Hand-over after the visit to our dealer and two of the robot builders he supplies.

They need a servo linear actuator: an electric push rod with its motor inside, to move the joints of humanoid robot limbs. What they can buy is too long or too thick for a forearm or ankle. The dealer will stock one version only, so it must suit every limb as it comes out of the box.

**Work**
- 50 mm stroke, 500 N push and pull, 200 mm/s, from a 48 V DC drive (up to 10% over) that sits elsewhere in the robot.
- 200 N all day, or 500 N held still for 30 s at a time and a quarter of all time. Room air up to 35 °C, dust, no water.
- Play between rod and body, along the stroke, under 0.05 mm.
- Position known at switch-on without moving. Some drives read BiSS-C, others RS-485.
- If power fails, the drive can short the motor's phases. The limb may then sink, at no more than 100 mm/s under 500 N.
- Someone will run it into its end at full speed on the bench, before a limb is fitted. It must survive.

**Fit**
- It hangs between two 5 mm pins, in forks made for an 8 mm wide eye, up to 10° out of line. The load is along the rod.
- Pin to pin, retracted: 190 mm at most, with 5 mm of adjustment.
- Body inside a 52 mm round sleeve. Mass 600 g at most.
- Cables must unplug without opening the unit, and stay clear of the fork.

**Business**
- 1,000 a year. Works cost under €700, so that dealers can list it near €1,800.
- We are a precision turning shop. We can't grind hardened threads or wind coils, and there is €10,000 for all tooling.

The designer's answer:

**What 500 N asks of the motor**

At 200 mm/s the rod delivers 100 W. I take a 3 mm lead, so the motor turns at 200 / 3 = 67 rev/s, or 4,000 rpm. A plain sliding screw of this size is about 45% efficient and would need 500 × 3 / (2π × 0.45) = 530 N mm. A rolling screw at 85% needs 281 N mm, or about 310 with bearing and seal friction. A frameless motor 30 mm in diameter and 40 mm long gives 375 N mm at 5 A, so the rolling screw wins.

Heat sets the duty. Holding 500 N still takes 500 × 3 / (2π) = 239 N mm and about 27 W in the copper; a quarter of the time, that averages 7 W. Working at 200 N takes 130 N mm and 8 W all day. Over roughly 0.0175 m² of body, at 10 W/m²K, 8 W means about 45 K above room air, if that air moves freely; a closed sleeve makes it more. That holds for standing still and slow moves; at full speed under 200 N, friction adds (0.130 − 0.095) × 419 = 15 W. At 0.075 N m/A the back voltage at full speed is 31 V. At 310 N mm the copper takes another 45 W / 4.1 A = 11 V, which makes 42 V of the 48 before the winding's inductance is counted.

**Hiding the travel inside the motor**

A motor behind the screw is the simplest layout. Its length adds up as front eye and nose 37, nut 28, travel 52, bearing 7, motor 46, sensor and rear eye 43: about 213 mm against 190. A motor beside the screw puts a 36 mm tube next to one that must hold a 30 mm bearing: 66 mm against 52.

So the screw is inverted. A long nut, 89.5 mm, is also the rotor's shaft and carries the magnets. Six short rollers on the rod's inner end travel inside it, and most of their travel lies within the motor's length. Retracted, the eyes are 171 mm apart. We can't grind these threads, so nut, rod and rollers come as one matched set with 0.02 mm of play at most.

**Keeping the rod from turning**

The ball eyes can't do this. Each tilts 12° either way, and 24° of rod rotation at one end is already 0.2 mm of lost travel. The rod therefore has two flats, 6.96 mm apart, running in a bush with a 7 mm flatted bore. With 0.02 mm a side on flats 5.3 mm wide it rocks about 0.9° in all, which is 0.007 mm of travel.

The bush is oil-filled sintered bronze, 13 mm long. At 500 N the 281 N mm acts as a couple of about 80 N on two half-flats of 30 mm² each: 2.7 MPa on average, twice that at the edges.

**One bearing for thrust, one that floats**

A pair of angular-contact bearings would work, but it adds 7 mm and a preload to set at the bench. One preloaded four-point bearing, 17 × 30 × 7, takes thrust both ways. Its inner ring is clamped by a nut on the roller nut's M17 thread. Its outer ring sits between a shoulder in the front housing and the front cap's sleeve, with a chosen shim. A small bearing at the rear slides in its seat against a 25 N wave spring, so the rotor can grow as it warms.

**A body that screws together and still lines up**

Turning the whole body from one bar would mean milling 54 cooling grooves in every unit. At our cost limit the motor tube is a 6063 extrusion instead: about 70 m of profile a year, with the grooves already in it. The other five housing pieces are turned from 6061 and milled. They share a 40 mm outline with six small lobes for M2.5 screws, 47 mm over the lobes.

M33 × 0.75 threads join the tube to its neighbours, tightened on the shoulders with 20 N m, about 3.6 kN of preload. The tube is thinnest at the rear thread relief, 32 mm outside and 30.05 inside, or 95 mm². Preload plus the 500 N pull, 4.1 kN, gives 43 MPa there. A stop blow runs in a loop through cap, front housing and bearing, and doesn't reach the tube.

A thread stops at whatever angle it likes. A foil shim in the front joint, chosen in 0.01 mm steps, turns the front lobes by 4.8° a step, which brings them within 2.4° of the rear ones.

**Running into the ends**

One millimetre past each end of the stroke is a urethane ring under a hard steel washer. The rotor holds 0.57 J at full speed. Against 1.1 kN/mm that gives a squeeze of 1 mm and 1.1 kN; with the motor still pushing, 1.6 mm and 1.7 kN. The main bearing is rated at 2.6 kN. The front ring also carries the lip that wipes the rod, which saves a separate seal.

**Knowing the position, and holding it**

A magnet on the rotor's tail turns 1.5 mm from an angle chip. One turn is only 3 mm, and the travel with both overruns is 52 / 3 = 17.3 turns, so a magnetic counter that needs no power keeps count over 46. Nothing has to be homed. The board is to carry both interfaces; RS-485 uses only the data pair.

A holding brake would take roughly the 19 mm of length still free, and money. The note allows sinking, so there is none: the motor holds the load, and shorted phases slow its fall.

**Leads past a turning nut**

Sockets on the side would stick out toward the sleeve. Both lie sunk in the rear face instead, 11 mm to either side of the eye and at right angles to its pin, which leaves about 15 mm between the plugs for the fork's cheeks. Jackscrews hold the plugs on the cap. Inside, a laminate tube keeps the phase leads off the nut, and a silicone grommet takes them through the bearing bracket.

**Where the tooling money goes**

Screw set, motor, bearings, rod ends and connectors are bought. Tooling is a profile die, two small moulds for the urethane rings and a broach for the bush. Shims, washers, gasket and grommet are laser-cut and need none.

**Assembly and service**

The three housings are tightened first, with threadlocker. The stator is then bonded in from the rear, turned so that its leads meet their way. The rotor, with screw and main bearing, enters from the front, followed by shim and front cap. Rear bearing, bracket, power socket, board and rear cap follow, then the rod ends. Six screws open the rear cap for service; the threaded joints stay shut.

**Check against the note**

- Stroke: met, 50 mm.
- 500 N at 200 mm/s: torque met by calculation, 310 of 375 N mm; the speed hangs on the next line.
- 48 V supply: not shown at full load until the motor's maker gives the inductance; if 48 V falls short, the winding needs fewer turns. The power socket is rated at 60 V against 52.8.
- Duty in 35 °C air: to be tested for holding and slow moves; the body may reach 80 °C, and more in a closed sleeve, which must be worked out, so the limb must guard it from hands. Missed for 200 N at full speed without pause: about 23 W would overheat it, so the drive must limit the average speed. Guard and limit both need the builders' agreement, or the body needs more cooling.
- Play: met, under 0.03 mm along the stroke between rod and body. The eyes' own play comes on top.
- Position at switch-on, both interfaces: to be tested; the counter covers 46 turns and the travel needs 17.3. The board's circuit isn't in the model yet.
- Sinking: to be tested; I estimate 50 mm/s under 500 N. It depends on the drive's relay.
- End stops: to be tested, 1.7 kN calculated. The screw set's order must name a load rating above that. A 51 kg load at full speed would add ½ × 51 × 0.2² = 1.0 J, and with the motor pushing could use up the inner urethane ring's 2 mm of give, so the drive's travel limits must prevent that.
- Pins and fork width: met, 5 mm bore, 8 mm ball.
- Tilt of 10°: missed in a fork with flat cheeks, which stop the 7 mm wide eye at about 5°. The ball itself allows 12°, so the cheeks need bosses about 6 mm in diameter against it. This stays open: if the builders refuse, the eyes must be slimmer than 6 mm.
- Length: met, 171 mm, and 6 mm of adjustment with 8 mm of thread still engaged.
- Sleeve: met, 47 mm.
- Mass: met by estimate, about 500 g. Screw, motor, bearings and rod ends are 282 g of it.
- Dust: to be tested; there is a wiper and a socket gasket, but no sealing against water.
- Cables: unplugging is met, both at the rear face. They clear fork cheeks up to about 15 mm wide in line with the body; with the limb swung, to be tested, once the plugs are drawn and the builders have given their widest angle.
- Volume: 1,000 a year suits bar work and one profile.
- Works cost and tooling: not costed, so €700 and €10,000 aren't shown until screw set, motor, die and moulds are quoted. The extruded tube, the bought screw and motor, the missing brake and the laser-cut small parts serve them.

There is no force sensor, and the short bush is no guide for side loads.

design.py (build123d, millimetres) builds the pieces and their assembly, and ends with product, the parts list, where each made piece names the folder of its shop programs. Its other words: bodies: what moves as one, the first standing still; joins: how the copies of a body hold; joints: a tree, each at 0 in the pose drawn; flexible: thin and springy; stops: copies that meet at the end of a range; couples: gears, screws, belts and cables; cables: drawn only; order: each copy with the way it comes from, and how far; show: about six seconds of the product at work; slack: loose by nature, but captive; part_of: the larger machine; yearly: how many are made in a year; spec: the ratings, loads, sizes and flows of such a product; drives: what moves each axis; tools: tool points with their payload; unit: two parts of one bought reducer or screw. Part 1 of 2:

FILE: design.py
"""Servo linear actuator: 500 N, 50 mm stroke, 200 mm/s, 48 V.

A frameless motor turns the long nut of an inverted planetary roller screw; the rod, which is the screw, slides in a flatted bush.
Every piece is built about its own Z axis, +Z toward the rear. A station (AT_...) is a distance behind the nose face.
"""

import math

from build123d import *


# Ratings
STROKE = 50
OVERTRAVEL = 1  # from each end of the stroke to its buffer
LEAD = 3
THRUST = 500
RATED_THRUST, RATED_TORQUE = 200, 130  # N and N mm, all day: 8 W in the copper
SPEED = 200  # mm/s: 4000 rpm at the nut
PEAK_TORQUE = 375  # N mm at 5 A: 310 for thrust and friction, the rest reaches full speed in 130 ms with the payload
EYE_DISTANCE = 171  # retracted
EXTENSION = 17

# Edges and fits
BREAK = ("C", 0.2)
LEAD_IN = ("C", 0.3)
CHAMFER = ("C", 0.5)
PILOT_PLAY = 0.03  # off every spigot
BOND_GAP = 0.05  # on the diameter of a bonded seat
JOURNAL_GRIP = 0.01  # m5 under the rear bearing
FLOAT_PLAY = 0.02  # G7 round the rear bearing, whose outer ring slides under its spring

# Lobed outline, the same on all five end pieces
BODY_D = 40
LOBES = 6
SCREW_CIRCLE = 42
LOBE_R = 2.5
LOBE_BLEND = 3
BLANK_D = 47.6  # turned before the lobes are milled
SEAM_BREAK = 0.2
AXIS_HEIGHT = SCREW_CIRCLE / 2 * math.sin(math.radians(360 / LOBES)) + LOBE_R

# Screws and clocking pins
CAP_SCREW = dict(d=2.5, pitch=0.45, head=4.5, key=2)  # ISO 4762 M2.5
SMALL_SCREW = dict(d=2, pitch=0.4, head=3.8, key=1.5)  # ISO 4762 M2
FRONT_SCREW_L, REAR_SCREW_L, SMALL_SCREW_L = 10, 16, 5
CAP_SCREW_HOLE, SMALL_SCREW_HOLE = 2.7, 2.2
LOBE_TAP_DEPTH, SMALL_TAP_DEPTH = 5.5, 4
PIN_D, PIN_L, PIN_WALL, PIN_SLOT = 1.5, 5, 0.3, 0.2  # ISO 8752 spring pin as it sits in its hole; 1.7 across when free
PIN_RADIUS = 18.3
PIN_SLIP_HOLE, PIN_SLIP_DEPTH = 1.8, 3  # takes the free end
HOUSING_PIN_ANGLE, BRACKET_PIN_ANGLE = 90, 270

# Lengths of the outside, from the nose back
NOSE_D, NOSE_L = 22, 4.5
DOME_D, DOME_R = 35.5, 3
FRONT_DOME_L, FRONT_FLANGE_L = 8, 5.5
FRONT_HOUSING_L, FRONT_NECK_L = 30.8, 0.3
TIMING_SHIM_T = 0.2
FRONT_LOBE_L = 14.5  # to the foot of their 45 degree ends
BARREL_D = 39.7
NECK_D, NECK_ANGLE = 34.8, 30
RIB_D, RIB_L, RIBS = 36, 51, 54
GROOVE_W, GROOVE_DEPTH = 1, 0.8
REAR_HOUSING_L, REAR_NECK_L = 16, 0.5
BRACKET_L = 7
REAR_FLANGE_L, REAR_DOME_L = 4.5, 7.5

AT_FRONT_FLANGE = NOSE_L + FRONT_DOME_L
AT_FRONT_HOUSING = AT_FRONT_FLANGE + FRONT_FLANGE_L
AT_RIBS = AT_FRONT_HOUSING + FRONT_HOUSING_L + TIMING_SHIM_T
AT_REAR_HOUSING = AT_RIBS + RIB_L
AT_BRACKET = AT_REAR_HOUSING + REAR_HOUSING_L
AT_REAR_CAP = AT_BRACKET + BRACKET_L
REAR_CAP_L = REAR_FLANGE_L + REAR_DOME_L
AT_REAR_FACE = AT_REAR_CAP + REAR_CAP_L

# Joints between the three housings: pilot and thread M33 x 0.75, tightened on the shoulder with 20 N m, which preloads them with 3.6 kN
JOINT_D, JOINT_PITCH = 33, 0.75
REGISTER_D = 33.2  # also the registers of bracket and rear cap
PILOT_L, JOINT_RELIEF_L, JOINT_THREAD_L = 3, 1.5, 4
JOINT_L = PILOT_L + JOINT_RELIEF_L + JOINT_THREAD_L
MALE_RELIEF_D, FEMALE_RELIEF_D = 32, 33.4
SOCKET_PILOT_L, SOCKET_L = 3.5, 8.5
TIMING_SHIM_BORE = 33.3

# Frameless motor, 12 slots and 10 poles
STATOR_D, STATOR_BORE, STACK_L = 30, 20, 40
SLOTS, YOKE, TOOTH_W, SHOE, SLOT_MOUTH = 12, 1.4, 2.6, 0.7, 1.2
COIL_W, COIL_INNER, COIL_OUTER = 5.5, 10.8, 13.3
STAR_RING_BORE, STAR_RING_L, TERMINAL_D, TERMINAL_L = 21.2, 1.2, 1.6, 1
POLES, MAGNET_ROWS, MAGNET_T, MAGNET_GAP, WRAP_T = 10, 2, 1.5, 0.4, 0.2
STATOR_LEDGE_D = 28.5
STATOR_SETBACK = (RIB_L - STACK_L) / 2
AT_STATOR = AT_RIBS + STATOR_SETBACK
STAR_RING_Z = STACK_L + COIL_W / 2 - 0.2
COIL_RADIUS = (COIL_INNER + COIL_OUTER) / 2
AT_WINDING_END = AT_STATOR + STAR_RING_Z + STAR_RING_L
THERMISTOR_W, THERMISTOR_L = 2, 2.5

# Bearings
MAIN_BEARING = dict(bore=17, outer=30, width=7, ball=3.5, balls=14)  # four-point contact, preloaded, so that the rotor has no end play
REAR_BEARING = dict(bore=15, outer=24, width=5, ball=2.5, balls=15)  # 6802
RACE_GAP, RACE_PLAY = 0.6, 0.01  # between the rings, in ball diameters; round a ball of the rear bearing
MAIN_SEAT_Z = 19  # shoulder, from the front housing's face
MAIN_SHOULDER_D = 26
CAP_PILOT_D, CAP_PILOT_L, CAP_PILOT_DEPTH = 32, 3, 9
CLAMP_SLEEVE_D = 29.6
SHIM_D, SHIM_T = 29.7, 0.5
WAVE_D, WAVE_BORE, WAVE_T, WAVE_HIGH = 23.6, 19.6, 0.25, 1.5  # 3 high when free
WAVE_SEAT_Z = -1  # from the bracket's front joint face
SPACER_D, SPACER_BORE, SPACER_L = 17.6, 15.05, 3  # a 6802 wants a shoulder of 17 or more
GUARD_D, GUARD_BORE, GUARD_GAP = 22, 18.6, 1
AT_MAIN_BEARING = AT_FRONT_HOUSING + MAIN_SEAT_Z - MAIN_BEARING["width"]
AT_SHIM = AT_MAIN_BEARING - SHIM_T
AT_WAVE_SPRING = AT_BRACKET + WAVE_SEAT_Z - WAVE_HIGH
AT_REAR_BEARING = AT_WAVE_SPRING - REAR_BEARING["width"]
GUARD_L = AT_REAR_BEARING - GUARD_GAP - AT_WINDING_END

# Retaining nut, M17 x 1
RETAINER_PITCH, RETAINER_L = 1, 6
RETAINER_D, RETAINER_FLATS, RETAINER_NOSE_D, RETAINER_NOSE_L = 23, 21, 20.8, 3.3

# Inverted roller screw: three starts on screw and nut, one on the rollers
SCREW_PITCH_D, ROLLER_PITCH_D, THREAD_PITCH = 7.5, 2.5, 1
NUT_PITCH_D = SCREW_PITCH_D + 2 * ROLLER_PITCH_D
ROLLER_CIRCLE = SCREW_PITCH_D + ROLLER_PITCH_D
ADDENDUM, DEDENDUM, CREST = 0.18, 0.22, 0.1
ROLLERS, ROLLER_L, GEAR_L, GEAR_MODULE = 6, 20, 3, 0.25
TOOTH_TIP, TOOTH_FOOT = 0.14, 0.42
TRUNNION_D, TRUNNION_L = 1.2, 1.4
CARRIER_D, CARRIER_T, CARRIER_FLOAT, CARRIER_PLAY = 12, 1.5, 0.1, 0.06
CARRIER_BORE = 8
SNAP_D, SNAP_GROOVE_D, SNAP_T, SNAP_GAP = 9.2, 7.4, 0.8, 1.5
NUT_D, NUT_BORE = 16, 12.9  # the bore is the thread's major diameter
NUT_FLANGE_D, NUT_FLANGE_L, NUT_FLATS = 20.8, 2.5, 19
NUT_RELIEF_D, NUT_RELIEF_L = 15.7, 1.2
PLUG_SEAT_D, PLUG_SEAT_L = 13, 4
AT_NUT = AT_MAIN_BEARING - RETAINER_L
NUT_L = AT_REAR_BEARING + REAR_BEARING["width"] - AT_NUT

# Buffers, one at each end: a ring of urethane (95 Shore A, 127 mm2, 1.1 kN/mm) under a hard steel washer.
# The rotor's 0.57 J at full speed squeezes one by 1 mm with 1.1 kN; if the motor still pushes with 500 N, by 1.6 mm with 1.7 kN.
BUFFER_D, BUFFER_T, BUFFER_GIVE = 17.5, 5, 2
STOP_WASHER_D, STOP_WASHER_T, STOP_WASHER_PLAY = 19, 1.5, 0.2
BEAD_D, BEAD_L, BEAD_RAMP, BEAD_GROOVE_L = 11.2, 1.3, 0.7, 1.5  # the inner ring's bead, and its groove in the bush's tail
NOSE_POCKET_D = 19.4  # leaves the ring room to bulge
NUT_CLEARANCE = 1  # between the inner washer and the turning nut
WIPER_SETBACK, WIPER_ROOT, WIPER_LAND, WIPER_GRIP = 0.4, 1.4, 0.6, 0.3  # the lip in the front ring
COLLAR_D, COLLAR_L, COLLAR_RIM_D, COLLAR_RIM_L = 8.4, 3, 9, 1
COLLAR_BORE = 5.1
AT_WIPER = OVERTRAVEL + STOP_WASHER_T
AT_NOSE_FLOOR = AT_WIPER + BUFFER_T
AT_INNER_STOP = AT_NUT - NUT_CLEARANCE
AT_BUMPER = AT_INNER_STOP - STOP_WASHER_T - BUFFER_T

ROD_FLATS = 7
ROD_D = 9  # across the round sides between the two flats
ROD_PLAY, ROD_EDGE_R = 0.04, 0.5
ROD_TAP_DEPTH = 16
ROD_SHOULDER_D, ROD_SHOULDER_L, ROD_NECK_L, ROD_TAIL_L = 11.5, 2, 5, 4
BUSH_D, BUSH_PROUD = 12, 1  # its nose stands proud in the pocket and centres the front ring
BUSH_FLANGE_D, BUSH_FLANGE_L, BUSH_SCREW_CIRCLE = 25.6, 2, 21.8
AT_BUSH = AT_NOSE_FLOOR - BUSH_PROUD
AT_CAP_FLOOR = AT_BUMPER - BUSH_FLANGE_L
BUSH_NOSE_L = AT_CAP_FLOOR - AT_BUSH
BUSH_L = BUSH_NOSE_L + BUSH_FLANGE_L + BUFFER_T - BUFFER_GIVE
ROD_SHANK_L = AT_INNER_STOP + OVERTRAVEL + STROKE
ROLLER_Z = ROD_SHANK_L + ROD_SHOULDER_L + ROD_NECK_L  # from the rod's front face
CARRIER_Z = (ROLLER_Z - CARRIER_FLOAT - CARRIER_T, ROLLER_Z + ROLLER_L + CARRIER_FLOAT)
SNAP_Z = (CARRIER_Z[0] - CARRIER_FLOAT - SNAP_T, CARRIER_Z[1] + CARRIER_T + CARRIER_FLOAT)

# Rod ends, M5 with a 5 mm bore, and their locknuts
STUD_D, STUD_PITCH = 5, 0.8
STUD_END = 28.5  # from the ball's centre
EYE_D, EYE_W, EYE_EDGE = 15, 7, 1.5
EYE_NECK_D, EYE_TAPER_END, EYE_NECK_END = 6, 6.5, 8.5
BALL_D, BALL_W, BALL_BORE, BALL_PLAY, BALL_TILT = 10.3, 8, 5, 0.04, 12  # bore and width of ISO 12240-4, series K
LOCKNUT_FLATS, LOCKNUT_L, THIN_NUT_L = 8, 4.7, 2.5  # ISO 4032 and ISO 4035
WASHER_D, WASHER_T = 10, 0.5  # DIN 988, keeps the rear locknut off the anodising
FRONT_EYE_REACH = 14.5  # ahead of the rod's face; the length is set here, up to 6 more
AT_ROD = -EXTENSION
AT_FRONT_EYE = AT_ROD - FRONT_EYE_REACH
AT_REAR_EYE = EYE_DISTANCE - FRONT_EYE_REACH  # its stud is 7 deep in the cap's blind hole

# Bearing bracket and rear cap, inside
BRACKET_SPIGOT_L, BRACKET_HUB_D, BRACKET_HUB_L = 2.5, 26.4, 7
BRACKET_WEB, BRACKET_BORE, BRACKET_RIM_L = 2, 18, 4
POCKET_D, POCKET_BLEND, POST_W = 31, 2.1, 4.4
BOARD_POST_Z, BOARD_SCREW_RADIUS, BOARD_SCREW_ANGLES = 5, 12.5, (120, 240)
PAD_X, PAD_Y = 9, 6.8  # the two posts that carry the power socket
WAY_RADIUS, WAY_PLAY, SENSE_WAY_D = 13.3, 0.4, 4.5  # the ways for the motor's two connectors begin just outside the hub
WIRE_RADIUS, WIRE_WAY_RADIUS = 14, 15  # where the leads pass the hub, and where they lie in the ways
PHASE_ANGLES, THERMISTOR_ANGLE = (-12, 0, 12), -55
CAVITY_D, CAP_END_WALL, CAP_REGISTER_L, STUD_BOSS_D = 32, 4, 4.3, 9
STUD_TAP_DEPTH, STUD_HOLE_DEPTH, STUD_FLOOR = 8.3, 9.6, 1.1
BRACKET_TOP = BRACKET_L + BRACKET_RIM_L
CAP_FLOOR_Z = REAR_CAP_L - CAP_END_WALL
STUD_BOSS_Z = REAR_CAP_L - STUD_HOLE_DEPTH - STUD_FLOOR

# Encoder: the angle chip faces the magnet, and the turn counter lies behind it on the board's back, in a field of 22 mT
BOARD_D, BOARD_T, BOARD_FLAT = 30.4, 1.6, 6.5
CHIP_HEIGHT, CHIP_GAP = 1.2, 1.5
DISC_D, DISC_L = 6, 2.5  # diametric magnet
PLUG_FLANGE_D, PLUG_FLANGE_L, PLUG_NECK_D = 14.5, 1, 9
AT_BOARD = AT_BRACKET + BOARD_POST_Z
AT_PLUG = AT_NUT + NUT_L
PLUG_L = AT_BOARD - CHIP_HEIGHT - CHIP_GAP - AT_PLUG

# Sockets, in windows of the rear face. They lie to both sides of the eye, clear of its pin and of the fork's cheeks.
SOCKET_X, WINDOW_LEAD_IN = 11, 1  # power at +X, signal at -X
JACK_SCREW_SPAN = 16  # each cable's plug is held on the cap by two captive M2 screws
POWER_W, POWER_H, POWER_PITCH = 11, 5, 3
POWER_SEAT_DEPTH, POWER_PLAY, POWER_LIP = 4, 0.2, 1
POWER_WALL, POWER_WELL, POWER_MOUTH, POWER_PIN_D = 0.7, 2, 6, 1.5
SIGNAL_W, SIGNAL_H, SIGNAL_L, SIGNAL_R, SIGNAL_PITCH, SIGNAL_HOLE = 9.9, 5, 12, 0.8, 2, 0.75
SIGNAL_WINDOW_PLAY = 0.6
SENSE_W, SENSE_H, SENSE_BACK, SENSE_MOUTH = 4.2, 3.4, 1, 4.4  # side-entry socket of the thermistor
SENSE_X, SENSE_Y, SENSE_PITCH, SENSE_HOLE = -2, -11.5, 1.25, 0.5
SENSE_PLUG_W, SENSE_PLUG_H, SENSE_PLUG_L, SENSE_PLUG_IN, SENSE_PLUG_GRIP = 3.1, 2.3, 4.2, 3.2, 0.05
HEADER_WALL, HEADER_FLOOR, HEADER_TAIL = 0.5, 8.5, 2.8  # the floor and its key slot lie outside the gasket
PHASE_WIRE_D, SENSE_WIRE_D = 1.1, 0.5
GASKET_T, GASKET_GRIP, GASKET_PLAY = 1.5, 0.7, 0.2
GROMMET_GRIP, GROMMET_HOLE, GROMMET_SLIT = 0.3, 1.2, 0.8

UP = (Align.CENTER, Align.CENTER, Align.MIN)
DOWN = (Align.CENTER, Align.CENTER, Align.MAX)


# ---------------------------------------------------------------- sketches that several pieces share


def polar(radius, angle):
    return radius * math.cos(math.radians(angle)), radius * math.sin(math.radians(angle))


def half_section(corners):
    """Half of a turned section. A corner is (diameter, z), with ("C", size) or ("R", size) where it is chamfered or rounded."""
    with BuildSketch(Plane.XZ) as section:
        with BuildLine():
            Polyline(*[(d / 2, z) for d, z, *_ in corners], close=True)
        make_face()
        for d, z, (kind, size) in (corner for corner in corners if len(corner) == 3):
            (chamfer if kind == "C" else fillet)(section.vertices().sort_by_distance((d / 2, z, 0))[0], size)
    return section.sketch


def lobed_outline(z=0):
    with BuildSketch(Plane.XY.offset(z)) as outline:
        Circle(BODY_D / 2)
        with PolarLocations(SCREW_CIRCLE / 2, LOBES):
            Circle(LOBE_R)
        roots = [v for v in outline.vertices() if abs(math.hypot(v.X, v.Y) - BODY_D / 2) < 1e-4]
        fillet(roots, LOBE_BLEND)
    return outline.sketch


def flatted_round(oversize=0, edge=0):
    """The rod's section, with its four edges rounded or not."""
    with BuildSketch() as section:
        Circle((ROD_D + oversize) / 2)
        Rectangle(2 * ROD_D, ROD_FLATS + oversize, mode=Mode.INTERSECT)
        if edge:
            fillet(section.edges().filter_by(GeomType.LINE).vertices(), edge)
    return section.sketch


def plain_ring(outside, bore, height):
    with BuildPart() as plain:
        with BuildSketch():
            Circle(outside / 2)
            Circle(bore / 2, mode=Mode.SUBTRACT)
        extrude(amount=height)
    return plain.part


def blind_hole(d, depth, tap=None):
    """A drilled hole down from z = 0, with its 118 degree point. A tapped one is d wide to depth, and its core goes two pitches on."""
    core, bottom = (d - tap, depth + 2 * tap) if tap else (d, depth)
    thread = [(d, 0), (d, -depth), (core, -depth)] if tap else [(d, 0)]
    with BuildPart() as hole:
        revolve(half_section([(0, 0), *thread, (core, -bottom), (0, -bottom - 0.3 * core)]), Axis.Z)
    return hole.part


def seam_edge(part, z):
    """The lobed rim of the joint face at z."""
    return max(part.faces().filter_by(Plane.XY).filter_by_position(Axis.Z, z - 0.01, z + 0.01), key=lambda face: face.area).outer_wire().edges()


LOBE_SPOTS = [polar(SCREW_CIRCLE / 2, k * 360 / LOBES) for k in range(LOBES)]
HOUSING_PIN_SPOT = polar(PIN_RADIUS, HOUSING_PIN_ANGLE)
BRACKET_PIN_SPOT = polar(PIN_RADIUS, BRACKET_PIN_ANGLE)
BUSH_SCREW_SPOTS = [(side * BUSH_SCREW_CIRCLE / 2, 0) for side in (1, -1)]
BOARD_SCREW_SPOTS = [polar(BOARD_SCREW_RADIUS, angle) for angle in BOARD_SCREW_ANGLES]
JACK_SCREW_SPOTS = [(x * SOCKET_X, y * JACK_SCREW_SPAN / 2) for x in (1, -1) for y in (1, -1)]
POWER_WAY_SPOT = (WAY_RADIUS + (POWER_H + WAY_PLAY) / 2, 0)
SENSE_WAY_SPOT = polar(WAY_RADIUS + SENSE_WAY_D / 2, THERMISTOR_ANGLE)


# ---------------------------------------------------------------- housings and caps

STATOR_SEAT_D = STATOR_D + BOND_GAP
SPIGOT_D = REGISTER_D - PILOT_PLAY
RIB_END = ("C", (RIB_D - NECK_D) / 2)
MOTOR_HOUSING_END = [  # z from the ribs' end outward
    (JOINT_D, JOINT_L, CHAMFER), (JOINT_D, PILOT_L + JOINT_RELIEF_L), (MALE_RELIEF_D, PILOT_L + JOINT_RELIEF_L),
    (MALE_RELIEF_D, PILOT_L), (SPIGOT_D, PILOT_L, BREAK), (SPIGOT_D, 0), (RIB_D, 0, RIB_END),
]
MOTOR_HOUSING_BORE = [
    (STATOR_SEAT_D, RIB_L + JOINT_L, LEAD_IN), (STATOR_SEAT_D, STATOR_SETBACK),
    (STATOR_LEDGE_D, STATOR_SETBACK), (STATOR_LEDGE_D, -JOINT_L, LEAD_IN),
]


def make_motor_housing():
    """A length of ribbed extrusion. The ribs shed the stator's heat."""
    front = [(d, -z, *edge) for d, z, *edge in MOTOR_HOUSING_END]
    rear = [(d, RIB_L + z, *edge) for d, z, *edge in reversed(MOTOR_HOUSING_END)]
    with BuildPart() as housing:
        revolve(half_section(front + rear + MOTOR_HOUSING_BORE), Axis.Z)
        with BuildSketch():
            with PolarLocations(RIB_D / 2, RIBS):
                SlotOverall(2 * GROOVE_DEPTH, GROOVE_W)
        extrude(amount=RIB_L, mode=Mode.SUBTRACT)
    return housing.part


NECK_L = (BARREL_D - NECK_D) / 2 / math.tan(math.radians(NECK_ANGLE))
FRONT_HOUSING_OUTSIDE = [
    (BLANK_D, 0), (BLANK_D, FRONT_LOBE_L - (BLANK_D - BARREL_D) / 2), (BARREL_D, FRONT_LOBE_L),
    (BARREL_D, FRONT_HOUSING_L - FRONT_NECK_L - NECK_L), (NECK_D, FRONT_HOUSING_L - FRONT_NECK_L), (NECK_D, FRONT_HOUSING_L),
]
FRONT_HOUSING_SOCKET = [
    (REGISTER_D, FRONT_HOUSING_L, LEAD_IN), (REGISTER_D, FRONT_HOUSING_L - SOCKET_PILOT_L), (JOINT_D, FRONT_HOUSING_L - SOCKET_PILOT_L),
    (JOINT_D, FRONT_HOUSING_L - SOCKET_L), (FEMALE_RELIEF_D, FRONT_HOUSING_L - SOCKET_L),
    (FEMALE_RELIEF_D, FRONT_HOUSING_L - SOCKET_L - JOINT_RELIEF_L), (MAIN_SHOULDER_D, FRONT_HOUSING_L - SOCKET_L - JOINT_RELIEF_L),
]
FRONT_HOUSING_SEAT = [
    (MAIN_SHOULDER_D, MAIN_SEAT_Z), (MAIN_BEARING["outer"], MAIN_SEAT_Z), (MAIN_BEARING["outer"], CAP_PILOT_DEPTH, CHAMFER),
    (CAP_PILOT_D, CAP_PILOT_DEPTH), (CAP_PILOT_D, 0, CHAMFER),
]


def make_front_housing():
    """Seats the main bearing."""
    tapped, pinned = blind_hole(CAP_SCREW["d"], LOBE_TAP_DEPTH, CAP_SCREW["pitch"]), blind_hole(PIN_D, PIN_L / 2)
    with BuildPart() as housing:
        revolve(half_section(FRONT_HOUSING_OUTSIDE + FRONT_HOUSING_SOCKET + FRONT_HOUSING_SEAT), Axis.Z)
        extrude(lobed_outline(), FRONT_HOUSING_L, mode=Mode.INTERSECT)
        chamfer(seam_edge(housing, 0), SEAM_BREAK)
        with Locations(*[Location((x, y, 0), (180, 0, 0)) for x, y in LOBE_SPOTS]):
            add(tapped, mode=Mode.SUBTRACT)
        with Locations(Location((*HOUSING_PIN_SPOT, 0), (180, 0, 0))):
            add(pinned, mode=Mode.SUBTRACT)
    return housing.part


REAR_HOUSING_OUTSIDE = [(NECK_D, 0), (NECK_D, REAR_NECK_L), (BLANK_D, REAR_NECK_L + (BLANK_D - NECK_D) / 2), (BLANK_D, REAR_HOUSING_L)]
REAR_HOUSING_INSIDE = [
    (REGISTER_D, REAR_HOUSING_L, LEAD_IN), (REGISTER_D, SOCKET_L), (JOINT_D, SOCKET_L),
    (JOINT_D, SOCKET_PILOT_L), (REGISTER_D, SOCKET_PILOT_L), (REGISTER_D, 0, LEAD_IN),
]


def make_rear_housing():
    """Gives the motor leads room to spread round the bracket's hub."""
    tapped, pinned = blind_hole(CAP_SCREW["d"], LOBE_TAP_DEPTH, CAP_SCREW["pitch"]), blind_hole(PIN_D, PIN_L / 2)
    with BuildPart() as housing:
        revolve(half_section(REAR_HOUSING_OUTSIDE + REAR_HOUSING_INSIDE), Axis.Z)
        extrude(lobed_outline(), REAR_HOUSING_L, mode=Mode.INTERSECT)
        chamfer(seam_edge(housing, REAR_HOUSING_L), SEAM_BREAK)
        with Locations(*[(x, y, REAR_HOUSING_L) for x, y in LOBE_SPOTS]):
            add(tapped, mode=Mode.SUBTRACT)
        with Locations((*HOUSING_PIN_SPOT, REAR_HOUSING_L)):
            add(pinned, mode=Mode.SUBTRACT)
    return housing.part


FRONT_CAP_DOME = [(NOSE_D, 0, CHAMFER), (NOSE_D, NOSE_L), (DOME_D, NOSE_L, ("R", DOME_R)), (DOME_D, AT_FRONT_FLANGE), (BLANK_D, AT_FRONT_FLANGE)]
FRONT_CAP_SPIGOT = [
    (BLANK_D, AT_FRONT_HOUSING), (CAP_PILOT_D - PILOT_PLAY, AT_FRONT_HOUSING), (CAP_PILOT_D - PILOT_PLAY, AT_FRONT_HOUSING + CAP_PILOT_L, CHAMFER),
    (CLAMP_SLEEVE_D, AT_FRONT_HOUSING + CAP_PILOT_L), (CLAMP_SLEEVE_D, AT_SHIM, LEAD_IN),
]
FRONT_CAP_INSIDE = [
    (MAIN_SHOULDER_D, AT_SHIM, LEAD_IN), (MAIN_SHOULDER_D, AT_CAP_FLOOR), (BUSH_D, AT_CAP_FLOOR, CHAMFER),
    (BUSH_D, AT_NOSE_FLOOR),
]
NOSE_POCKET = [(NOSE_POCKET_D, AT_NOSE_FLOOR), (NOSE_POCKET_D, 0, LEAD_IN)]


def make_front_cap():
    """Carries the bush and both buffers; its sleeve clamps the main bearing's outer ring."""
    tapped, pinned = blind_hole(SMALL_SCREW["d"], SMALL_TAP_DEPTH, SMALL_SCREW["pitch"]), blind_hole(PIN_SLIP_HOLE, PIN_SLIP_DEPTH)
    with BuildPart() as cap:
        revolve(half_section(FRONT_CAP_DOME + FRONT_CAP_SPIGOT + FRONT_CAP_INSIDE + NOSE_POCKET), Axis.Z)
        extrude(lobed_outline(), AT_SHIM, mode=Mode.INTERSECT)
        chamfer(seam_edge(cap, AT_FRONT_HOUSING), SEAM_BREAK)
        with Locations(*LOBE_SPOTS):
            Hole(CAP_SCREW_HOLE / 2)
        with Locations(*[(x, y, AT_CAP_FLOOR) for x, y in BUSH_SCREW_SPOTS]):
            add(tapped, mode=Mode.SUBTRACT)
        with Locations((*HOUSING_PIN_SPOT, AT_FRONT_HOUSING)):
            add(pinned, mode=Mode.SUBTRACT)
    return cap.part


BRACKET_HUB = [
    (BRACKET_HUB_D, -BRACKET_HUB_L, LEAD_IN), (BRACKET_HUB_D, -BRACKET_SPIGOT_L),
    (SPIGOT_D, -BRACKET_SPIGOT_L, LEAD_IN), (SPIGOT_D, 0), (BLANK_D, 0),
]
BRACKET_RIM = [(BLANK_D, BRACKET_L), (SPIGOT_D, BRACKET_L), (SPIGOT_D, BRACKET_TOP, LEAD_IN)]
REAR_SEAT_D = REAR_BEARING["outer"] + FLOAT_PLAY
BRACKET_INSIDE = [(BRACKET_BORE, BRACKET_TOP), (BRACKET_BORE, WAVE_SEAT_Z), (REAR_SEAT_D, WAVE_SEAT_Z), (REAR_SEAT_D, -BRACKET_HUB_L, LEAD_IN)]
POWER_POSTS = [((PAD_X, side * PAD_Y), 0) for side in (1, -1)]
BOARD_POSTS = list(zip(BOARD_SCREW_SPOTS, BOARD_SCREW_ANGLES))


def bracket_pocket(posts, z):
    """Room for the board, its chips and the leads. Each post runs from its spot, at its angle, into the wall."""
    with BuildSketch(Plane.XY.offset(z)) as pocket:
        Circle(POCKET_D / 2)
        with Locations(*[Location((*spot, 0), angle) for spot, angle in posts]):
            Circle(POST_W / 2, mode=Mode.SUBTRACT)
            Rectangle(POCKET_D / 2, POST_W, align=(Align.MIN, Align.CENTER), mode=Mode.SUBTRACT)
        offset(amount=-POCKET_BLEND)
        offset(amount=POCKET_BLEND)  # rounds the inside corners for the cutter
    return pocket.sketch


def power_outline(oversize, z=0, spot=(SOCKET_X, 0)):
    with BuildSketch(Plane.XY.offset(z)) as outline:
        with Locations(spot):
            SlotOverall(POWER_W + oversize, POWER_H + oversize, rotation=90)
    return outline.sketch


def signal_outline(oversize, z=0):
    with BuildSketch(Plane.XY.offset(z)) as outline:
        with Locations((-SOCKET_X, 0)):
            RectangleRounded(SIGNAL_H + oversize, SIGNAL_W + oversize, SIGNAL_R + oversize / 2)
    return outline.sketch


def make_bearing_bracket():
    """The lobed ring between rear housing and cap: rear bearing on one side, encoder board on the other.

    The motor's leads come with their connectors on; two ways let these through as the bracket goes on.
    """
    tapped = blind_hole(SMALL_SCREW["d"], SMALL_TAP_DEPTH, SMALL_SCREW["pitch"])
    pinned, slip = blind_hole(PIN_D, PIN_L / 2), blind_hole(PIN_SLIP_HOLE, PIN_SLIP_DEPTH)
    with BuildPart() as bracket:
        revolve(half_section(BRACKET_HUB + BRACKET_RIM + BRACKET_INSIDE), Axis.Z)
        extrude(lobed_outline(), BRACKET_TOP, both=True, mode=Mode.INTERSECT)
        chamfer(seam_edge(bracket, BRACKET_L), SEAM_BREAK)
        extrude(bracket_pocket(POWER_POSTS, BOARD_POST_Z), BRACKET_TOP, dir=(0, 0, 1), mode=Mode.SUBTRACT)
        extrude(bracket_pocket(POWER_POSTS + BOARD_POSTS, BRACKET_WEB), BOARD_POST_Z - BRACKET_WEB, dir=(0, 0, 1), mode=Mode.SUBTRACT)
        extrude(power_outline(POWER_PLAY, BRACKET_TOP), -POWER_SEAT_DEPTH, mode=Mode.SUBTRACT)
        extrude(power_outline(WAY_PLAY, spot=POWER_WAY_SPOT), BRACKET_TOP, both=True, mode=Mode.SUBTRACT)
        with Locations(SENSE_WAY_SPOT):
            Hole(SENSE_WAY_D / 2)
        with Locations(*LOBE_SPOTS):
            Hole(CAP_SCREW_HOLE / 2)
        with Locations(*[(x, y, BOARD_POST_Z) for x, y in BOARD_SCREW_SPOTS]):
            add(tapped, mode=Mode.SUBTRACT)
        with Locations((*BRACKET_PIN_SPOT, BRACKET_L)):
            add(pinned, mode=Mode.SUBTRACT)
        with Locations(Location((*HOUSING_PIN_SPOT, 0), (180, 0, 0))):
            add(slip, mode=Mode.SUBTRACT)
    return bracket.part


REAR_CAP_DOME = [(BLANK_D, REAR_FLANGE_L), (DOME_D, REAR_FLANGE_L), (DOME_D, REAR_CAP_L, ("R", DOME_R))]
STUD_HOLE = [
    (STUD_D, REAR_CAP_L), (STUD_D, REAR_CAP_L - STUD_TAP_DEPTH), (STUD_D - STUD_PITCH, REAR_CAP_L - STUD_TAP_DEPTH),
    (STUD_D - STUD_PITCH, REAR_CAP_L - STUD_HOLE_DEPTH), (0, REAR_CAP_L - STUD_HOLE_DEPTH),
]
REAR_CAP_INSIDE = [
    (0, STUD_BOSS_Z), (STUD_BOSS_D, STUD_BOSS_Z), (STUD_BOSS_D, CAP_FLOOR_Z), (CAVITY_D, CAP_FLOOR_Z),
    (CAVITY_D, CAP_REGISTER_L), (REGISTER_D, CAP_REGISTER_L), (REGISTER_D, 0, LEAD_IN),
]
POWER_LIP_SIZE = POWER_PLAY - 2 * POWER_WALL


def make_rear_cap():
    """Takes the rear rod end's stud in a blind hole, and the pull of both cables. Its register centres it before the sockets reach their windows."""
    slip = blind_hole(PIN_SLIP_HOLE, PIN_SLIP_DEPTH)
    with BuildPart() as cap:
        revolve(half_section([(BLANK_D, 0), *REAR_CAP_DOME, *STUD_HOLE, *REAR_CAP_INSIDE]), Axis.Z)
        extrude(lobed_outline(), REAR_CAP_L, mode=Mode.INTERSECT)
        chamfer(seam_edge(cap, 0), SEAM_BREAK)
        extrude(power_outline(POWER_PLAY, CAP_FLOOR_Z), CAP_END_WALL - POWER_LIP, mode=Mode.SUBTRACT)
        extrude(power_outline(POWER_LIP_SIZE, CAP_FLOOR_Z), CAP_END_WALL, mode=Mode.SUBTRACT)  # the lip keeps the socket in
        extrude(signal_outline(SIGNAL_WINDOW_PLAY, CAP_FLOOR_Z), CAP_END_WALL, mode=Mode.SUBTRACT)
        floor = cap.faces().filter_by(Plane.XY).sort_by_distance((0, SOCKET_X, CAP_FLOOR_Z))[0]
        chamfer([edge for wire in floor.inner_wires() if len(wire.edges()) > 1 for edge in wire.edges()], WINDOW_LEAD_IN)
        with Locations(*JACK_SCREW_SPOTS):
            Hole(SMALL_SCREW["d"] / 2)
        with Locations(*LOBE_SPOTS):
            Hole(CAP_SCREW_HOLE / 2)
        with Locations(Location((*BRACKET_PIN_SPOT, 0), (180, 0, 0))):
            add(slip, mode=Mode.SUBTRACT)
    return cap.part


# ---------------------------------------------------------------- small made pieces

BUSH_NOSE = [(BUSH_D - PILOT_PLAY, 0, LEAD_IN), (BUSH_D - PILOT_PLAY, BUSH_NOSE_L), (BUSH_FLANGE_D, BUSH_NOSE_L, BREAK)]
BUMPER_SEAT_Z = BUSH_NOSE_L + BUSH_FLANGE_L
BUSH_TAIL = [(BUSH_FLANGE_D, BUMPER_SEAT_Z, BREAK), (BUSH_D - PILOT_PLAY, BUMPER_SEAT_Z), (BUSH_D - PILOT_PLAY, BUSH_L, LEAD_IN)]
BUSH_MOUTH = [(ROD_D + 0.4, 0), (ROD_FLATS, (ROD_D + 0.4 - ROD_FLATS) / 2)]  # leads the rod's flats in


def make_guide_bush():
    """Guides the rod, and keeps it from turning by its flats. Porous bronze (SAE 841), whose pores hold a fifth of its volume of oil."""
    with BuildPart() as bush:
        revolve(half_section([*BUSH_NOSE, *BUSH_TAIL, *[(d, BUSH_L - z) for d, z in BUSH_MOUTH], *reversed(BUSH_MOUTH)]), Axis.Z)
        extrude(flatted_round(), BUSH_L, mode=Mode.SUBTRACT)
        with BuildSketch(Plane.XY.offset(BUMPER_SEAT_Z)):  # groove for the bumper's bead
            Circle(BUSH_D / 2)
            Circle(BEAD_D / 2, mode=Mode.SUBTRACT)
        extrude(amount=BEAD_GROOVE_L, mode=Mode.SUBTRACT)
        with Locations(*BUSH_SCREW_SPOTS):
            Hole(SMALL_SCREW_HOLE / 2)
    return bush.part


LIP_BLANK_D = ROD_FLATS - 1  # before the rod's section is cut through it
WIPER_BACK = [(LIP_BLANK_D, WIPER_SETBACK + WIPER_LAND), (BUSH_D, WIPER_SETBACK + WIPER_ROOT), (BUSH_D, BUFFER_T)]


def make_wiper():
    """Urethane buffer and wiper in one: its ring cushions retraction, and the lip inside it strips the rod."""
    with BuildPart() as wiper:
        revolve(half_section([
            *WIPER_BACK, (BUFFER_D, BUFFER_T), (BUFFER_D, 0, ("R", 0.5)), (BUSH_D, 0), (BUSH_D, WIPER_SETBACK), (LIP_BLANK_D, WIPER_SETBACK),
        ]), Axis.Z)
        extrude(flatted_round(-WIPER_GRIP), BUFFER_T, mode=Mode.SUBTRACT)
    return wiper.part


BUMPER_BEAD = [(BEAD_D, BEAD_L), (BEAD_D, BEAD_RAMP), (BUSH_D, 0)]


def make_bumper():
    """Urethane buffer round the bush's tail; it cushions extension. Its bead snaps into the tail's groove and keeps its washer off the turning nut."""
    with BuildPart() as bumper:
        revolve(half_section([*BUMPER_BEAD, (BUFFER_D, 0), (BUFFER_D, BUFFER_T, ("R", 0.5)), (BUSH_D, BUFFER_T), (BUSH_D, BEAD_L)]), Axis.Z)
    return bumper.part


def make_stop_washer():
    """Hardened strip, bonded to its buffer on a flatted mandrel. It spreads the blow of the collar, or of the rod's shoulder, over the whole ring."""
    with BuildPart() as washer:
        with BuildSketch():
            Circle(STOP_WASHER_D / 2)
            add(flatted_round(STOP_WASHER_PLAY), mode=Mode.SUBTRACT)
        extrude(amount=STOP_WASHER_T)
    return washer.part


def make_bearing_shim():
    return plain_ring(SHIM_D, MAIN_SHOULDER_D, SHIM_T)


def make_timing_shim():
    """Brings the front lobes in line with the rear ones when both joints are tight."""
    return plain_ring(NECK_D, TIMING_SHIM_BORE, TIMING_SHIM_T)


SPACER_OUTSIDE = [(SPACER_D, 0, BREAK), (SPACER_D, SPACER_L, BREAK)]
SPACER_INSIDE = [(SPACER_BORE, SPACER_L, ("C", 0.1)), (SPACER_BORE, 0, ("C", 0.1))]


def make_bearing_spacer():
    """The rear bearing's shoulder. It is a loose ring, because the magnets go on from this end."""
    with BuildPart() as spacer:
        revolve(half_section(SPACER_OUTSIDE + SPACER_INSIDE), Axis.Z)
    return spacer.part


GUARD_OUTSIDE = [(STAR_RING_BORE - BOND_GAP, -STAR_RING_L, LEAD_IN), (STAR_RING_BORE - BOND_GAP, 0), (GUARD_D, 0), (GUARD_D, GUARD_L)]
GUARD_INSIDE = [(GUARD_BORE, GUARD_L), (GUARD_BORE, -STAR_RING_L, LEAD_IN)]


def make_lead_guard():
    """Stands in the winding's ring and reaches to the rear bearing, so that no lead can touch the turning nut."""
    with BuildPart() as guard:
        revolve(half_section(GUARD_OUTSIDE + GUARD_INSIDE), Axis.Z)
    return guard.part


RETAINER_OUTSIDE = [
    (RETAINER_D, 0, LEAD_IN), (RETAINER_D, RETAINER_L - RETAINER_NOSE_L),
    (RETAINER_NOSE_D, RETAINER_L - RETAINER_NOSE_L), (RETAINER_NOSE_D, RETAINER_L, BREAK),
]


def make_retaining_nut():
    """Clamps the main bearing's inner ring on the roller nut."""
    with BuildPart() as nut:
        revolve(half_section([*RETAINER_OUTSIDE, (MAIN_BEARING["bore"], RETAINER_L, BREAK), (MAIN_BEARING["bore"], 0, BREAK)]), Axis.Z)
        with BuildSketch():
            RegularPolygon(RETAINER_FLATS / 2, 6, major_radius=False)
        extrude(amount=RETAINER_L, mode=Mode.INTERSECT)
    return nut.part


PLUG_SPIGOT = [(PLUG_SEAT_D - BOND_GAP, 0.5 - PLUG_SEAT_L, LEAD_IN), (PLUG_SEAT_D - BOND_GAP, 0), (PLUG_FLANGE_D, 0)]
PLUG_NECK = [(PLUG_FLANGE_D, PLUG_FLANGE_L, LEAD_IN), (PLUG_NECK_D, PLUG_FLANGE_L), (PLUG_NECK_D, PLUG_L, LEAD_IN)]
DISC_SEAT_D = DISC_D + BOND_GAP


def make_magnet_plug():
    """Shuts the nut's rear end, and holds the encoder magnet clear of the steel."""
    with BuildPart() as plug:
        revolve(half_section([
            (0, PLUG_SPIGOT[0][1]), *PLUG_SPIGOT, *PLUG_NECK, (DISC_SEAT_D, PLUG_L, LEAD_IN), (DISC_SEAT_D, PLUG_L - DISC_L), (0, PLUG_L - DISC_L),
        ]), Axis.Z)
    return plug.part


COLLAR_OUTSIDE = [
    (COLLAR_D, 0, BREAK), (COLLAR_D, COLLAR_L - COLLAR_RIM_L - (COLLAR_RIM_D - COLLAR_D) / 2),
    (COLLAR_RIM_D, COLLAR_L - COLLAR_RIM_L), (COLLAR_RIM_D, COLLAR_L),
]


def make_stop_collar():
    """Clamped on the rod's face by the locknut. Past full retraction its rim, above and below the flats, meets the front buffer's washer."""
    with BuildPart() as collar:
        revolve(half_section([*COLLAR_OUTSIDE, (COLLAR_BORE, COLLAR_L, BREAK), (COLLAR_BORE, 0, BREAK)]), Axis.Z)
    return collar.part


def make_socket_gasket():
    """Hugs both sockets, and keeps dust out of their windows and of the plugs' screw holes."""
    with BuildPart() as gasket:
        with BuildSketch():
            Circle((CAVITY_D - GASKET_PLAY) / 2)
            Circle((STUD_BOSS_D + GASKET_PLAY) / 2, mode=Mode.SUBTRACT)
            add(power_outline(-GASKET_GRIP), mode=Mode.SUBTRACT)
            add(signal_outline(-GASKET_GRIP), mode=Mode.SUBTRACT)
        extrude(amount=GASKET_T)
    return gasket.part


def grommet_outline():
    with BuildSketch() as outline:
        add(power_outline(WAY_PLAY + GROMMET_GRIP, spot=(0, 0)))
        with Locations((WIRE_WAY_RADIUS - POWER_WAY_SPOT[0], 0)), GridLocations(0, POWER_PITCH, 1, 3):
            Circle(GROMMET_HOLE / 2, mode=Mode.SUBTRACT)
            Rectangle(POWER_H, GROMMET_SLIT, align=(Align.MAX, Align.CENTER), mode=Mode.SUBTRACT)
    return outline.sketch


def make_lead_grommet():
    """Clips over the three phase leads from the side once their socket is through, and then plugs the way, down to the rear housing's face."""
    with BuildPart() as grommet:
        extrude(grommet_outline(), BRACKET_WEB)
    return grommet.part


def make_encoder_board():
    """Its top faces the magnet; the turn counter and both sockets are underneath. It is fitted turned over about X."""
    with BuildPart() as board:
        with BuildSketch():
            Circle(BOARD_D / 2)
            with Locations((BOARD_FLAT, 0)):
                Rectangle(BOARD_D, BOARD_D, align=(Align.MIN, Align.CENTER), mode=Mode.SUBTRACT)
            with Locations(*BOARD_SCREW_SPOTS):
                Circle(SMALL_SCREW_HOLE / 2, mode=Mode.SUBTRACT)
            with Locations((-SOCKET_X, 0)), GridLocations(SIGNAL_PITCH, SIGNAL_PITCH, 2, 4):
                Circle(SIGNAL_HOLE / 2, mode=Mode.SUBTRACT)
            with Locations((SENSE_X, -SENSE_Y)), GridLocations(0, SENSE_PITCH, 1, 2):
                Circle(SENSE_HOLE / 2, mode=Mode.SUBTRACT)
        extrude(amount=BOARD_T)
    return board.part


# ---------------------------------------------------------------- roller screw, bought as a matched set


def thread_ridges(pitch_d, start, crest_first):
    levels = [pitch_d + 2 * ADDENDUM, pitch_d - 2 * DEDENDUM][:: 1 if crest_first else -1]
    halves = round(2 * (ROLLER_L - 2 * GEAR_L) / THREAD_PITCH)
    corners = [(levels[k % 2], start + k * THREAD_PITCH / 2 + side * CREST / 2) for k in range(halves + 1) for side in (-1, 1)]
    return [(levels[0], start), *corners[1:-1], (levels[0], start + ROLLER_L - 2 * GEAR_L)]


def timing_teeth(pitch_d, z):
    """Teeth of the gears that keep the rollers parallel; one tooth points along +X. Straight flanks."""
    foot, tip = pitch_d / 2 - DEDENDUM - 0.05, pitch_d / 2 + ADDENDUM
    with BuildSketch(Plane.XY.offset(z)) as teeth:
        with PolarLocations(0, round(pitch_d / GEAR_MODULE)):
            Polygon((foot, -TOOTH_FOOT / 2), (tip, -TOOTH_TIP / 2), (tip, TOOTH_TIP / 2), (foot, TOOTH_FOOT / 2), align=None)
    return teeth.sketch


def make_screw_rod():
    """Push rod and screw in one; z = 0 is the front face."""
    neck, root, end = CARRIER_BORE - CARRIER_PLAY, SCREW_PITCH_D - 2 * DEDENDUM, ROLLER_Z + ROLLER_L
    with BuildPart() as rod:
        extrude(flatted_round(-ROD_PLAY, ROD_EDGE_R), ROD_SHANK_L)
        chamfer(rod.edges().group_by(Axis.Z)[0], BREAK[1])
        revolve(half_section([(0, 0), (STUD_D, 0), (STUD_D, ROD_TAP_DEPTH), (0, ROD_TAP_DEPTH)]), Axis.Z, mode=Mode.SUBTRACT)
        revolve(half_section([
            (0, ROD_SHANK_L), (ROD_SHOULDER_D, ROD_SHANK_L, BREAK), (ROD_SHOULDER_D, ROD_SHANK_L + ROD_SHOULDER_L, BREAK), (neck, ROD_SHANK_L + ROD_SHOULDER_L),
            (neck, ROLLER_Z - CARRIER_FLOAT), (root, ROLLER_Z - CARRIER_FLOAT), *thread_ridges(SCREW_PITCH_D, ROLLER_Z + GEAR_L, False)[1:-1],
            (root, end + CARRIER_FLOAT), (neck, end + CARRIER_FLOAT), (neck, end + ROD_TAIL_L, LEAD_IN), (0, end + ROD_TAIL_L),
        ]), Axis.Z)
        for z in (ROLLER_Z, end - GEAR_L + THREAD_PITCH / 2):
            extrude(timing_teeth(SCREW_PITCH_D, z), GEAR_L - THREAD_PITCH / 2)
        for z in SNAP_Z:
            revolve(half_section([(SNAP_GROOVE_D, z), (SNAP_D, z), (SNAP_D, z + SNAP_T), (SNAP_GROOVE_D, z + SNAP_T)]), Axis.Z, mode=Mode.SUBTRACT)
    return rod.part


def make_roller():
    root = ROLLER_PITCH_D - 2 * DEDENDUM
    with BuildPart() as roller:
        revolve(half_section([
            (0, -TRUNNION_L), (TRUNNION_D, -TRUNNION_L), (TRUNNION_D, 0), (root, 0), (root, GEAR_L),
            *thread_ridges(ROLLER_PITCH_D, GEAR_L, True),
            (root, ROLLER_L - GEAR_L), (root, ROLLER_L), (TRUNNION_D, ROLLER_L), (TRUNNION_D, ROLLER_L + TRUNNION_L), (0, ROLLER_L + TRUNNION_L),
        ]), Axis.Z)
        for z in (0, ROLLER_L - GEAR_L + THREAD_PITCH / 2):
            extrude(timing_teeth(ROLLER_PITCH_D, z), GEAR_L - THREAD_PITCH / 2)
    return roller.part


def make_roller_carrier():
    with BuildPart() as carrier:
        with BuildSketch():
            Circle(CARRIER_D / 2)
            Circle(CARRIER_BORE / 2, mode=Mode.SUBTRACT)
            with PolarLocations(ROLLER_CIRCLE / 2, ROLLERS):
                Circle((TRUNNION_D + CARRIER_PLAY) / 2, mode=Mode.SUBTRACT)
        extrude(amount=CARRIER_T)
    return carrier.part


def make_carrier_ring():
    with BuildPart() as ring:
        with BuildSketch():
            Circle(SNAP_D / 2)
            Circle(SNAP_GROOVE_D / 2, mode=Mode.SUBTRACT)
            Rectangle(SNAP_D, SNAP_GAP, align=(Align.MIN, Align.CENTER), mode=Mode.SUBTRACT)
        extrude(amount=SNAP_T)
    return ring.part

def make_roller_nut():
    """The long nut is also the rotor's shaft; z = 0 is its front end."""
    journal, tail = MAIN_BEARING["bore"], REAR_BEARING["bore"] + JOURNAL_GRIP
    flange_z = RETAINER_L + MAIN_BEARING["width"]
    magnets_z, tail_z = AT_STATOR - AT_NUT, NUT_L - REAR_BEARING["width"] - SPACER_L
    with BuildPart() as nut:
        revolve(half_section([
            (NUT_BORE, 0, CHAMFER), (journal, 0, CHAMFER), (journal, RETAINER_L - NUT_RELIEF_L), (NUT_RELIEF_D, RETAINER_L - NUT_RELIEF_L),
            (NUT_RELIEF_D, RETAINER_L + 0.3), (journal, RETAINER_L + 0.3, LEAD_IN), (journal, flange_z),
            (NUT_FLANGE_D, flange_z, BREAK), (NUT_FLANGE_D, flange_z + NUT_FLANGE_L, BREAK), (journal, flange_z + NUT_FLANGE_L),
            (journal, magnets_z), (NUT_D - BOND_GAP, magnets_z), (NUT_D - BOND_GAP, tail_z), (tail, tail_z),
            (tail, NUT_L, LEAD_IN), (PLUG_SEAT_D, NUT_L, BREAK), (PLUG_SEAT_D, NUT_L - PLUG_SEAT_L), (NUT_BORE, NUT_L - PLUG_SEAT_L),
        ]), Axis.Z)
        with Locations(*[(0, side * (NUT_FLATS + NUT_D) / 2, flange_z) for side in (1, -1)]):
            Box(NUT_D, NUT_D, NUT_FLANGE_L, align=UP, mode=Mode.SUBTRACT)  # spanner flats
    return nut.part


# ---------------------------------------------------------------- frameless motor, bought


def make_stator_stack():
    with BuildPart() as stack:
        with BuildSketch():
            Circle(STATOR_D / 2)
            Circle(STATOR_D / 2 - YOKE, mode=Mode.SUBTRACT)
            Circle(STATOR_BORE / 2 + SHOE)
            with PolarLocations(COIL_RADIUS, SLOTS):
                Rectangle(COIL_OUTER - COIL_INNER + YOKE, TOOTH_W)
            Circle(STATOR_BORE / 2, mode=Mode.SUBTRACT)
            with PolarLocations(STATOR_BORE / 2, SLOTS, start_angle=180 / SLOTS):
                Rectangle(3 * SHOE, SLOT_MOUTH, mode=Mode.SUBTRACT)
        extrude(amount=STACK_L)
        revolve(half_section([(STATOR_D - 0.4, 0), (STATOR_D, 0), (STATOR_D, 0.2)]), Axis.Z, mode=Mode.SUBTRACT)
    return stack.part


def make_stator_windings():
    """A coil on each tooth, and at the rear the ring that joins them, with the three phase terminals."""
    with BuildPart() as coil:
        with BuildSketch(Plane.YZ.offset(COIL_INNER)):
            with Locations((0, STACK_L / 2)):
                SlotOverall(STACK_L + COIL_W, COIL_W, rotation=90)
                Rectangle(TOOTH_W, STACK_L, mode=Mode.SUBTRACT)
        extrude(amount=COIL_OUTER - COIL_INNER)
    with BuildPart() as windings:
        with PolarLocations(0, SLOTS):
            add(coil.part)
        with BuildSketch(Plane.XY.offset(STAR_RING_Z)):
            Circle(COIL_OUTER + 0.2)
            Circle(STAR_RING_BORE / 2, mode=Mode.SUBTRACT)
        extrude(amount=STAR_RING_L)
        with Locations(*[(*polar(COIL_RADIUS, angle), STAR_RING_Z + STAR_RING_L) for angle in PHASE_ANGLES]):
            Cylinder(TERMINAL_D / 2, TERMINAL_L, align=UP)
    return windings.part


def make_rotor_magnets():
    """Two rows of arc magnets, north and south in turn."""
    row = (STACK_L - (MAGNET_ROWS - 1) * MAGNET_GAP) / MAGNET_ROWS
    with BuildPart() as magnets:
        with BuildSketch(*[Plane.XY.offset(k * (row + MAGNET_GAP)) for k in range(MAGNET_ROWS)]):
            Circle(NUT_D / 2 + MAGNET_T)
            Circle(NUT_D / 2, mode=Mode.SUBTRACT)
            with PolarLocations((NUT_D + MAGNET_T) / 2, POLES):
                Rectangle(2 * MAGNET_T, MAGNET_GAP, mode=Mode.SUBTRACT)
        extrude(amount=row)
    return magnets.part


def make_magnet_wrap():
    with BuildPart() as wrap:
        with BuildSketch():
            Circle(NUT_D / 2 + MAGNET_T + WRAP_T)
            Circle(NUT_D / 2 + MAGNET_T, mode=Mode.SUBTRACT)
        extrude(amount=STACK_L)
    return wrap.part


def make_thermistor():
    with BuildPart() as bead:
        Cylinder(THERMISTOR_W / 2, THERMISTOR_L, align=UP)
        fillet(bead.edges().sort_by(Axis.Z)[-1], THERMISTOR_W / 4)
    return bead.part


def make_encoder_magnet():
    with BuildPart() as disc:
        revolve(half_section([(0, 0), (DISC_D, 0, BREAK), (DISC_D, DISC_L, BREAK), (0, DISC_L)]), Axis.Z)
    return disc.part


# ---------------------------------------------------------------- bearings, bought


def bearing_ring(outside, play, bore, outer, width, ball, balls):
    """The outer or the inner ring, with its race."""
    circle = (bore + outer) / 2
    small, large = (circle + RACE_GAP * ball, outer) if outside else (bore, circle - RACE_GAP * ball)
    with BuildPart() as ring:
        revolve(half_section([(small, 0, LEAD_IN), (large, 0, LEAD_IN), (large, width, LEAD_IN), (small, width, LEAD_IN)]), Axis.Z)
        with Locations((0, 0, width / 2)):
            Torus(circle / 2, ball / 2 + play, mode=Mode.SUBTRACT)
    return ring.part


def caged_balls(bore, outer, width, ball, balls):
    circle = (bore + outer) / 2
    small, large = circle - RACE_GAP * ball / 2, circle + RACE_GAP * ball / 2
    low, high = width / 2 + 0.25 * ball, width / 2 + 0.65 * ball
    with BuildPart() as cage:
        revolve(half_section([(small, low), (large, low), (large, high), (small, high)]), Axis.Z)
        with Locations((0, 0, width / 2)), PolarLocations(circle / 2, balls):
            Sphere(ball / 2)
    return cage.part


def make_main_outer_ring():
    return bearing_ring(True, 0, **MAIN_BEARING)


def make_main_inner_ring():
    return bearing_ring(False, 0, **MAIN_BEARING)


def make_main_balls():
    return caged_balls(**MAIN_BEARING)


def make_rear_outer_ring():
    return bearing_ring(True, RACE_PLAY, **REAR_BEARING)


def make_rear_inner_ring():
    return bearing_ring(False, RACE_PLAY, **REAR_BEARING)


def make_rear_balls():
    return caged_balls(**REAR_BEARING)


def make_wave_spring():
    """Three waves, at working height; it pushes the rear bearing with 25 N."""
    wave = (WAVE_HIGH - WAVE_T) / 2
    rims = [
        Edge.make_spline([(*polar(d / 2, angle), wave + wave * math.cos(math.radians(3 * angle))) for angle in range(0, 360, 10)], periodic=True)
        for d in (WAVE_BORE, WAVE_D)
    ]
    with BuildPart() as spring:
        extrude(Face.make_surface_from_curves(*rims), amount=WAVE_T, dir=(0, 0, 1))
    return spring.part


# ---------------------------------------------------------------- rod ends, fasteners and sockets, bought


def make_rod_end_body():
    """The ball's centre is the origin, its bore runs along Y, and the stud points along +Z."""
    with BuildPart() as body:
        Cylinder(EYE_D / 2, EYE_W, rotation=(90, 0, 0))
        chamfer(body.edges().filter_by(GeomType.CIRCLE), EYE_EDGE)
        revolve(half_section([(EYE_D + 1, 0), (EYE_D + 1, EYE_NECK_END), (EYE_NECK_D, EYE_NECK_END), (EYE_NECK_D, EYE_TAPER_END)]), Axis.Z, mode=Mode.SUBTRACT)
        revolve(half_section([
            (0, 0), (EYE_NECK_D, 0), (EYE_NECK_D, EYE_NECK_END, BREAK), (STUD_D, EYE_NECK_END), (STUD_D, STUD_END, CHAMFER), (0, STUD_END),
        ]), Axis.Z)
        Sphere((BALL_D + BALL_PLAY) / 2, rotation=(90, 0, 0), mode=Mode.SUBTRACT)
    return body.part


def make_rod_end_ball():
    with BuildPart() as ball:
        Sphere(BALL_D / 2, rotation=(90, 0, 0))
        Box(2 * BALL_D, BALL_W, 2 * BALL_D, mode=Mode.INTERSECT)
        Cylinder(BALL_BORE / 2, BALL_D, rotation=(90, 0, 0), mode=Mode.SUBTRACT)
    return ball.part


def locknut(height):
    corners = LOCKNUT_FLATS / math.cos(math.radians(30))
    with BuildPart() as nut:
        with BuildSketch():
            RegularPolygon(corners / 2, 6, rotation=30)
        extrude(amount=height)
        revolve(half_section([
            (STUD_D, 0), (LOCKNUT_FLATS - 0.1, 0), (corners + 0.1, 0.5), (corners + 0.1, height - 0.5), (LOCKNUT_FLATS - 0.1, height), (STUD_D, height),
        ]), Axis.Z, mode=Mode.INTERSECT)
    return nut.part


def make_front_locknut():
    return locknut(THIN_NUT_L)


def make_rear_locknut():
    return locknut(LOCKNUT_L)


def make_washer():
    with BuildPart() as washer:
        with BuildSketch():
            Circle(WASHER_D / 2)
            Circle(COLLAR_BORE / 2, mode=Mode.SUBTRACT)
        extrude(amount=WASHER_T)
    return washer.part


def socket_screw(length, d, pitch, head, key):
    with BuildPart() as screw:
        revolve(half_section([(0, -length), (d, -length, ("C", 0.12 * d)), (d, 0), (head, 0), (head, d, ("C", 0.09 * d)), (0, d)]), Axis.Z)
        with BuildSketch(Plane.XY.offset(d)):
            RegularPolygon(key / 2, 6, major_radius=False)
        extrude(amount=-0.55 * d, mode=Mode.SUBTRACT)
    return screw.part


def make_front_screw():
    return socket_screw(FRONT_SCREW_L, **CAP_SCREW)


def make_rear_screw():
    return socket_screw(REAR_SCREW_L, **CAP_SCREW)


def make_bush_screw():
    return socket_screw(SMALL_SCREW_L, **SMALL_SCREW)


def make_board_screw():
    return socket_screw(SMALL_SCREW_L, **SMALL_SCREW)


def make_spring_pin():
    bore = PIN_D - 2 * PIN_WALL
    with BuildPart() as pin:
        revolve(half_section([(bore, -PIN_L / 2), (PIN_D, -PIN_L / 2, BREAK), (PIN_D, PIN_L / 2, BREAK), (bore, PIN_L / 2)]), Axis.Z)
        Box(PIN_D, PIN_SLOT, PIN_L, align=(Align.MIN, Align.CENTER, Align.CENTER), mode=Mode.SUBTRACT)
    return pin.part
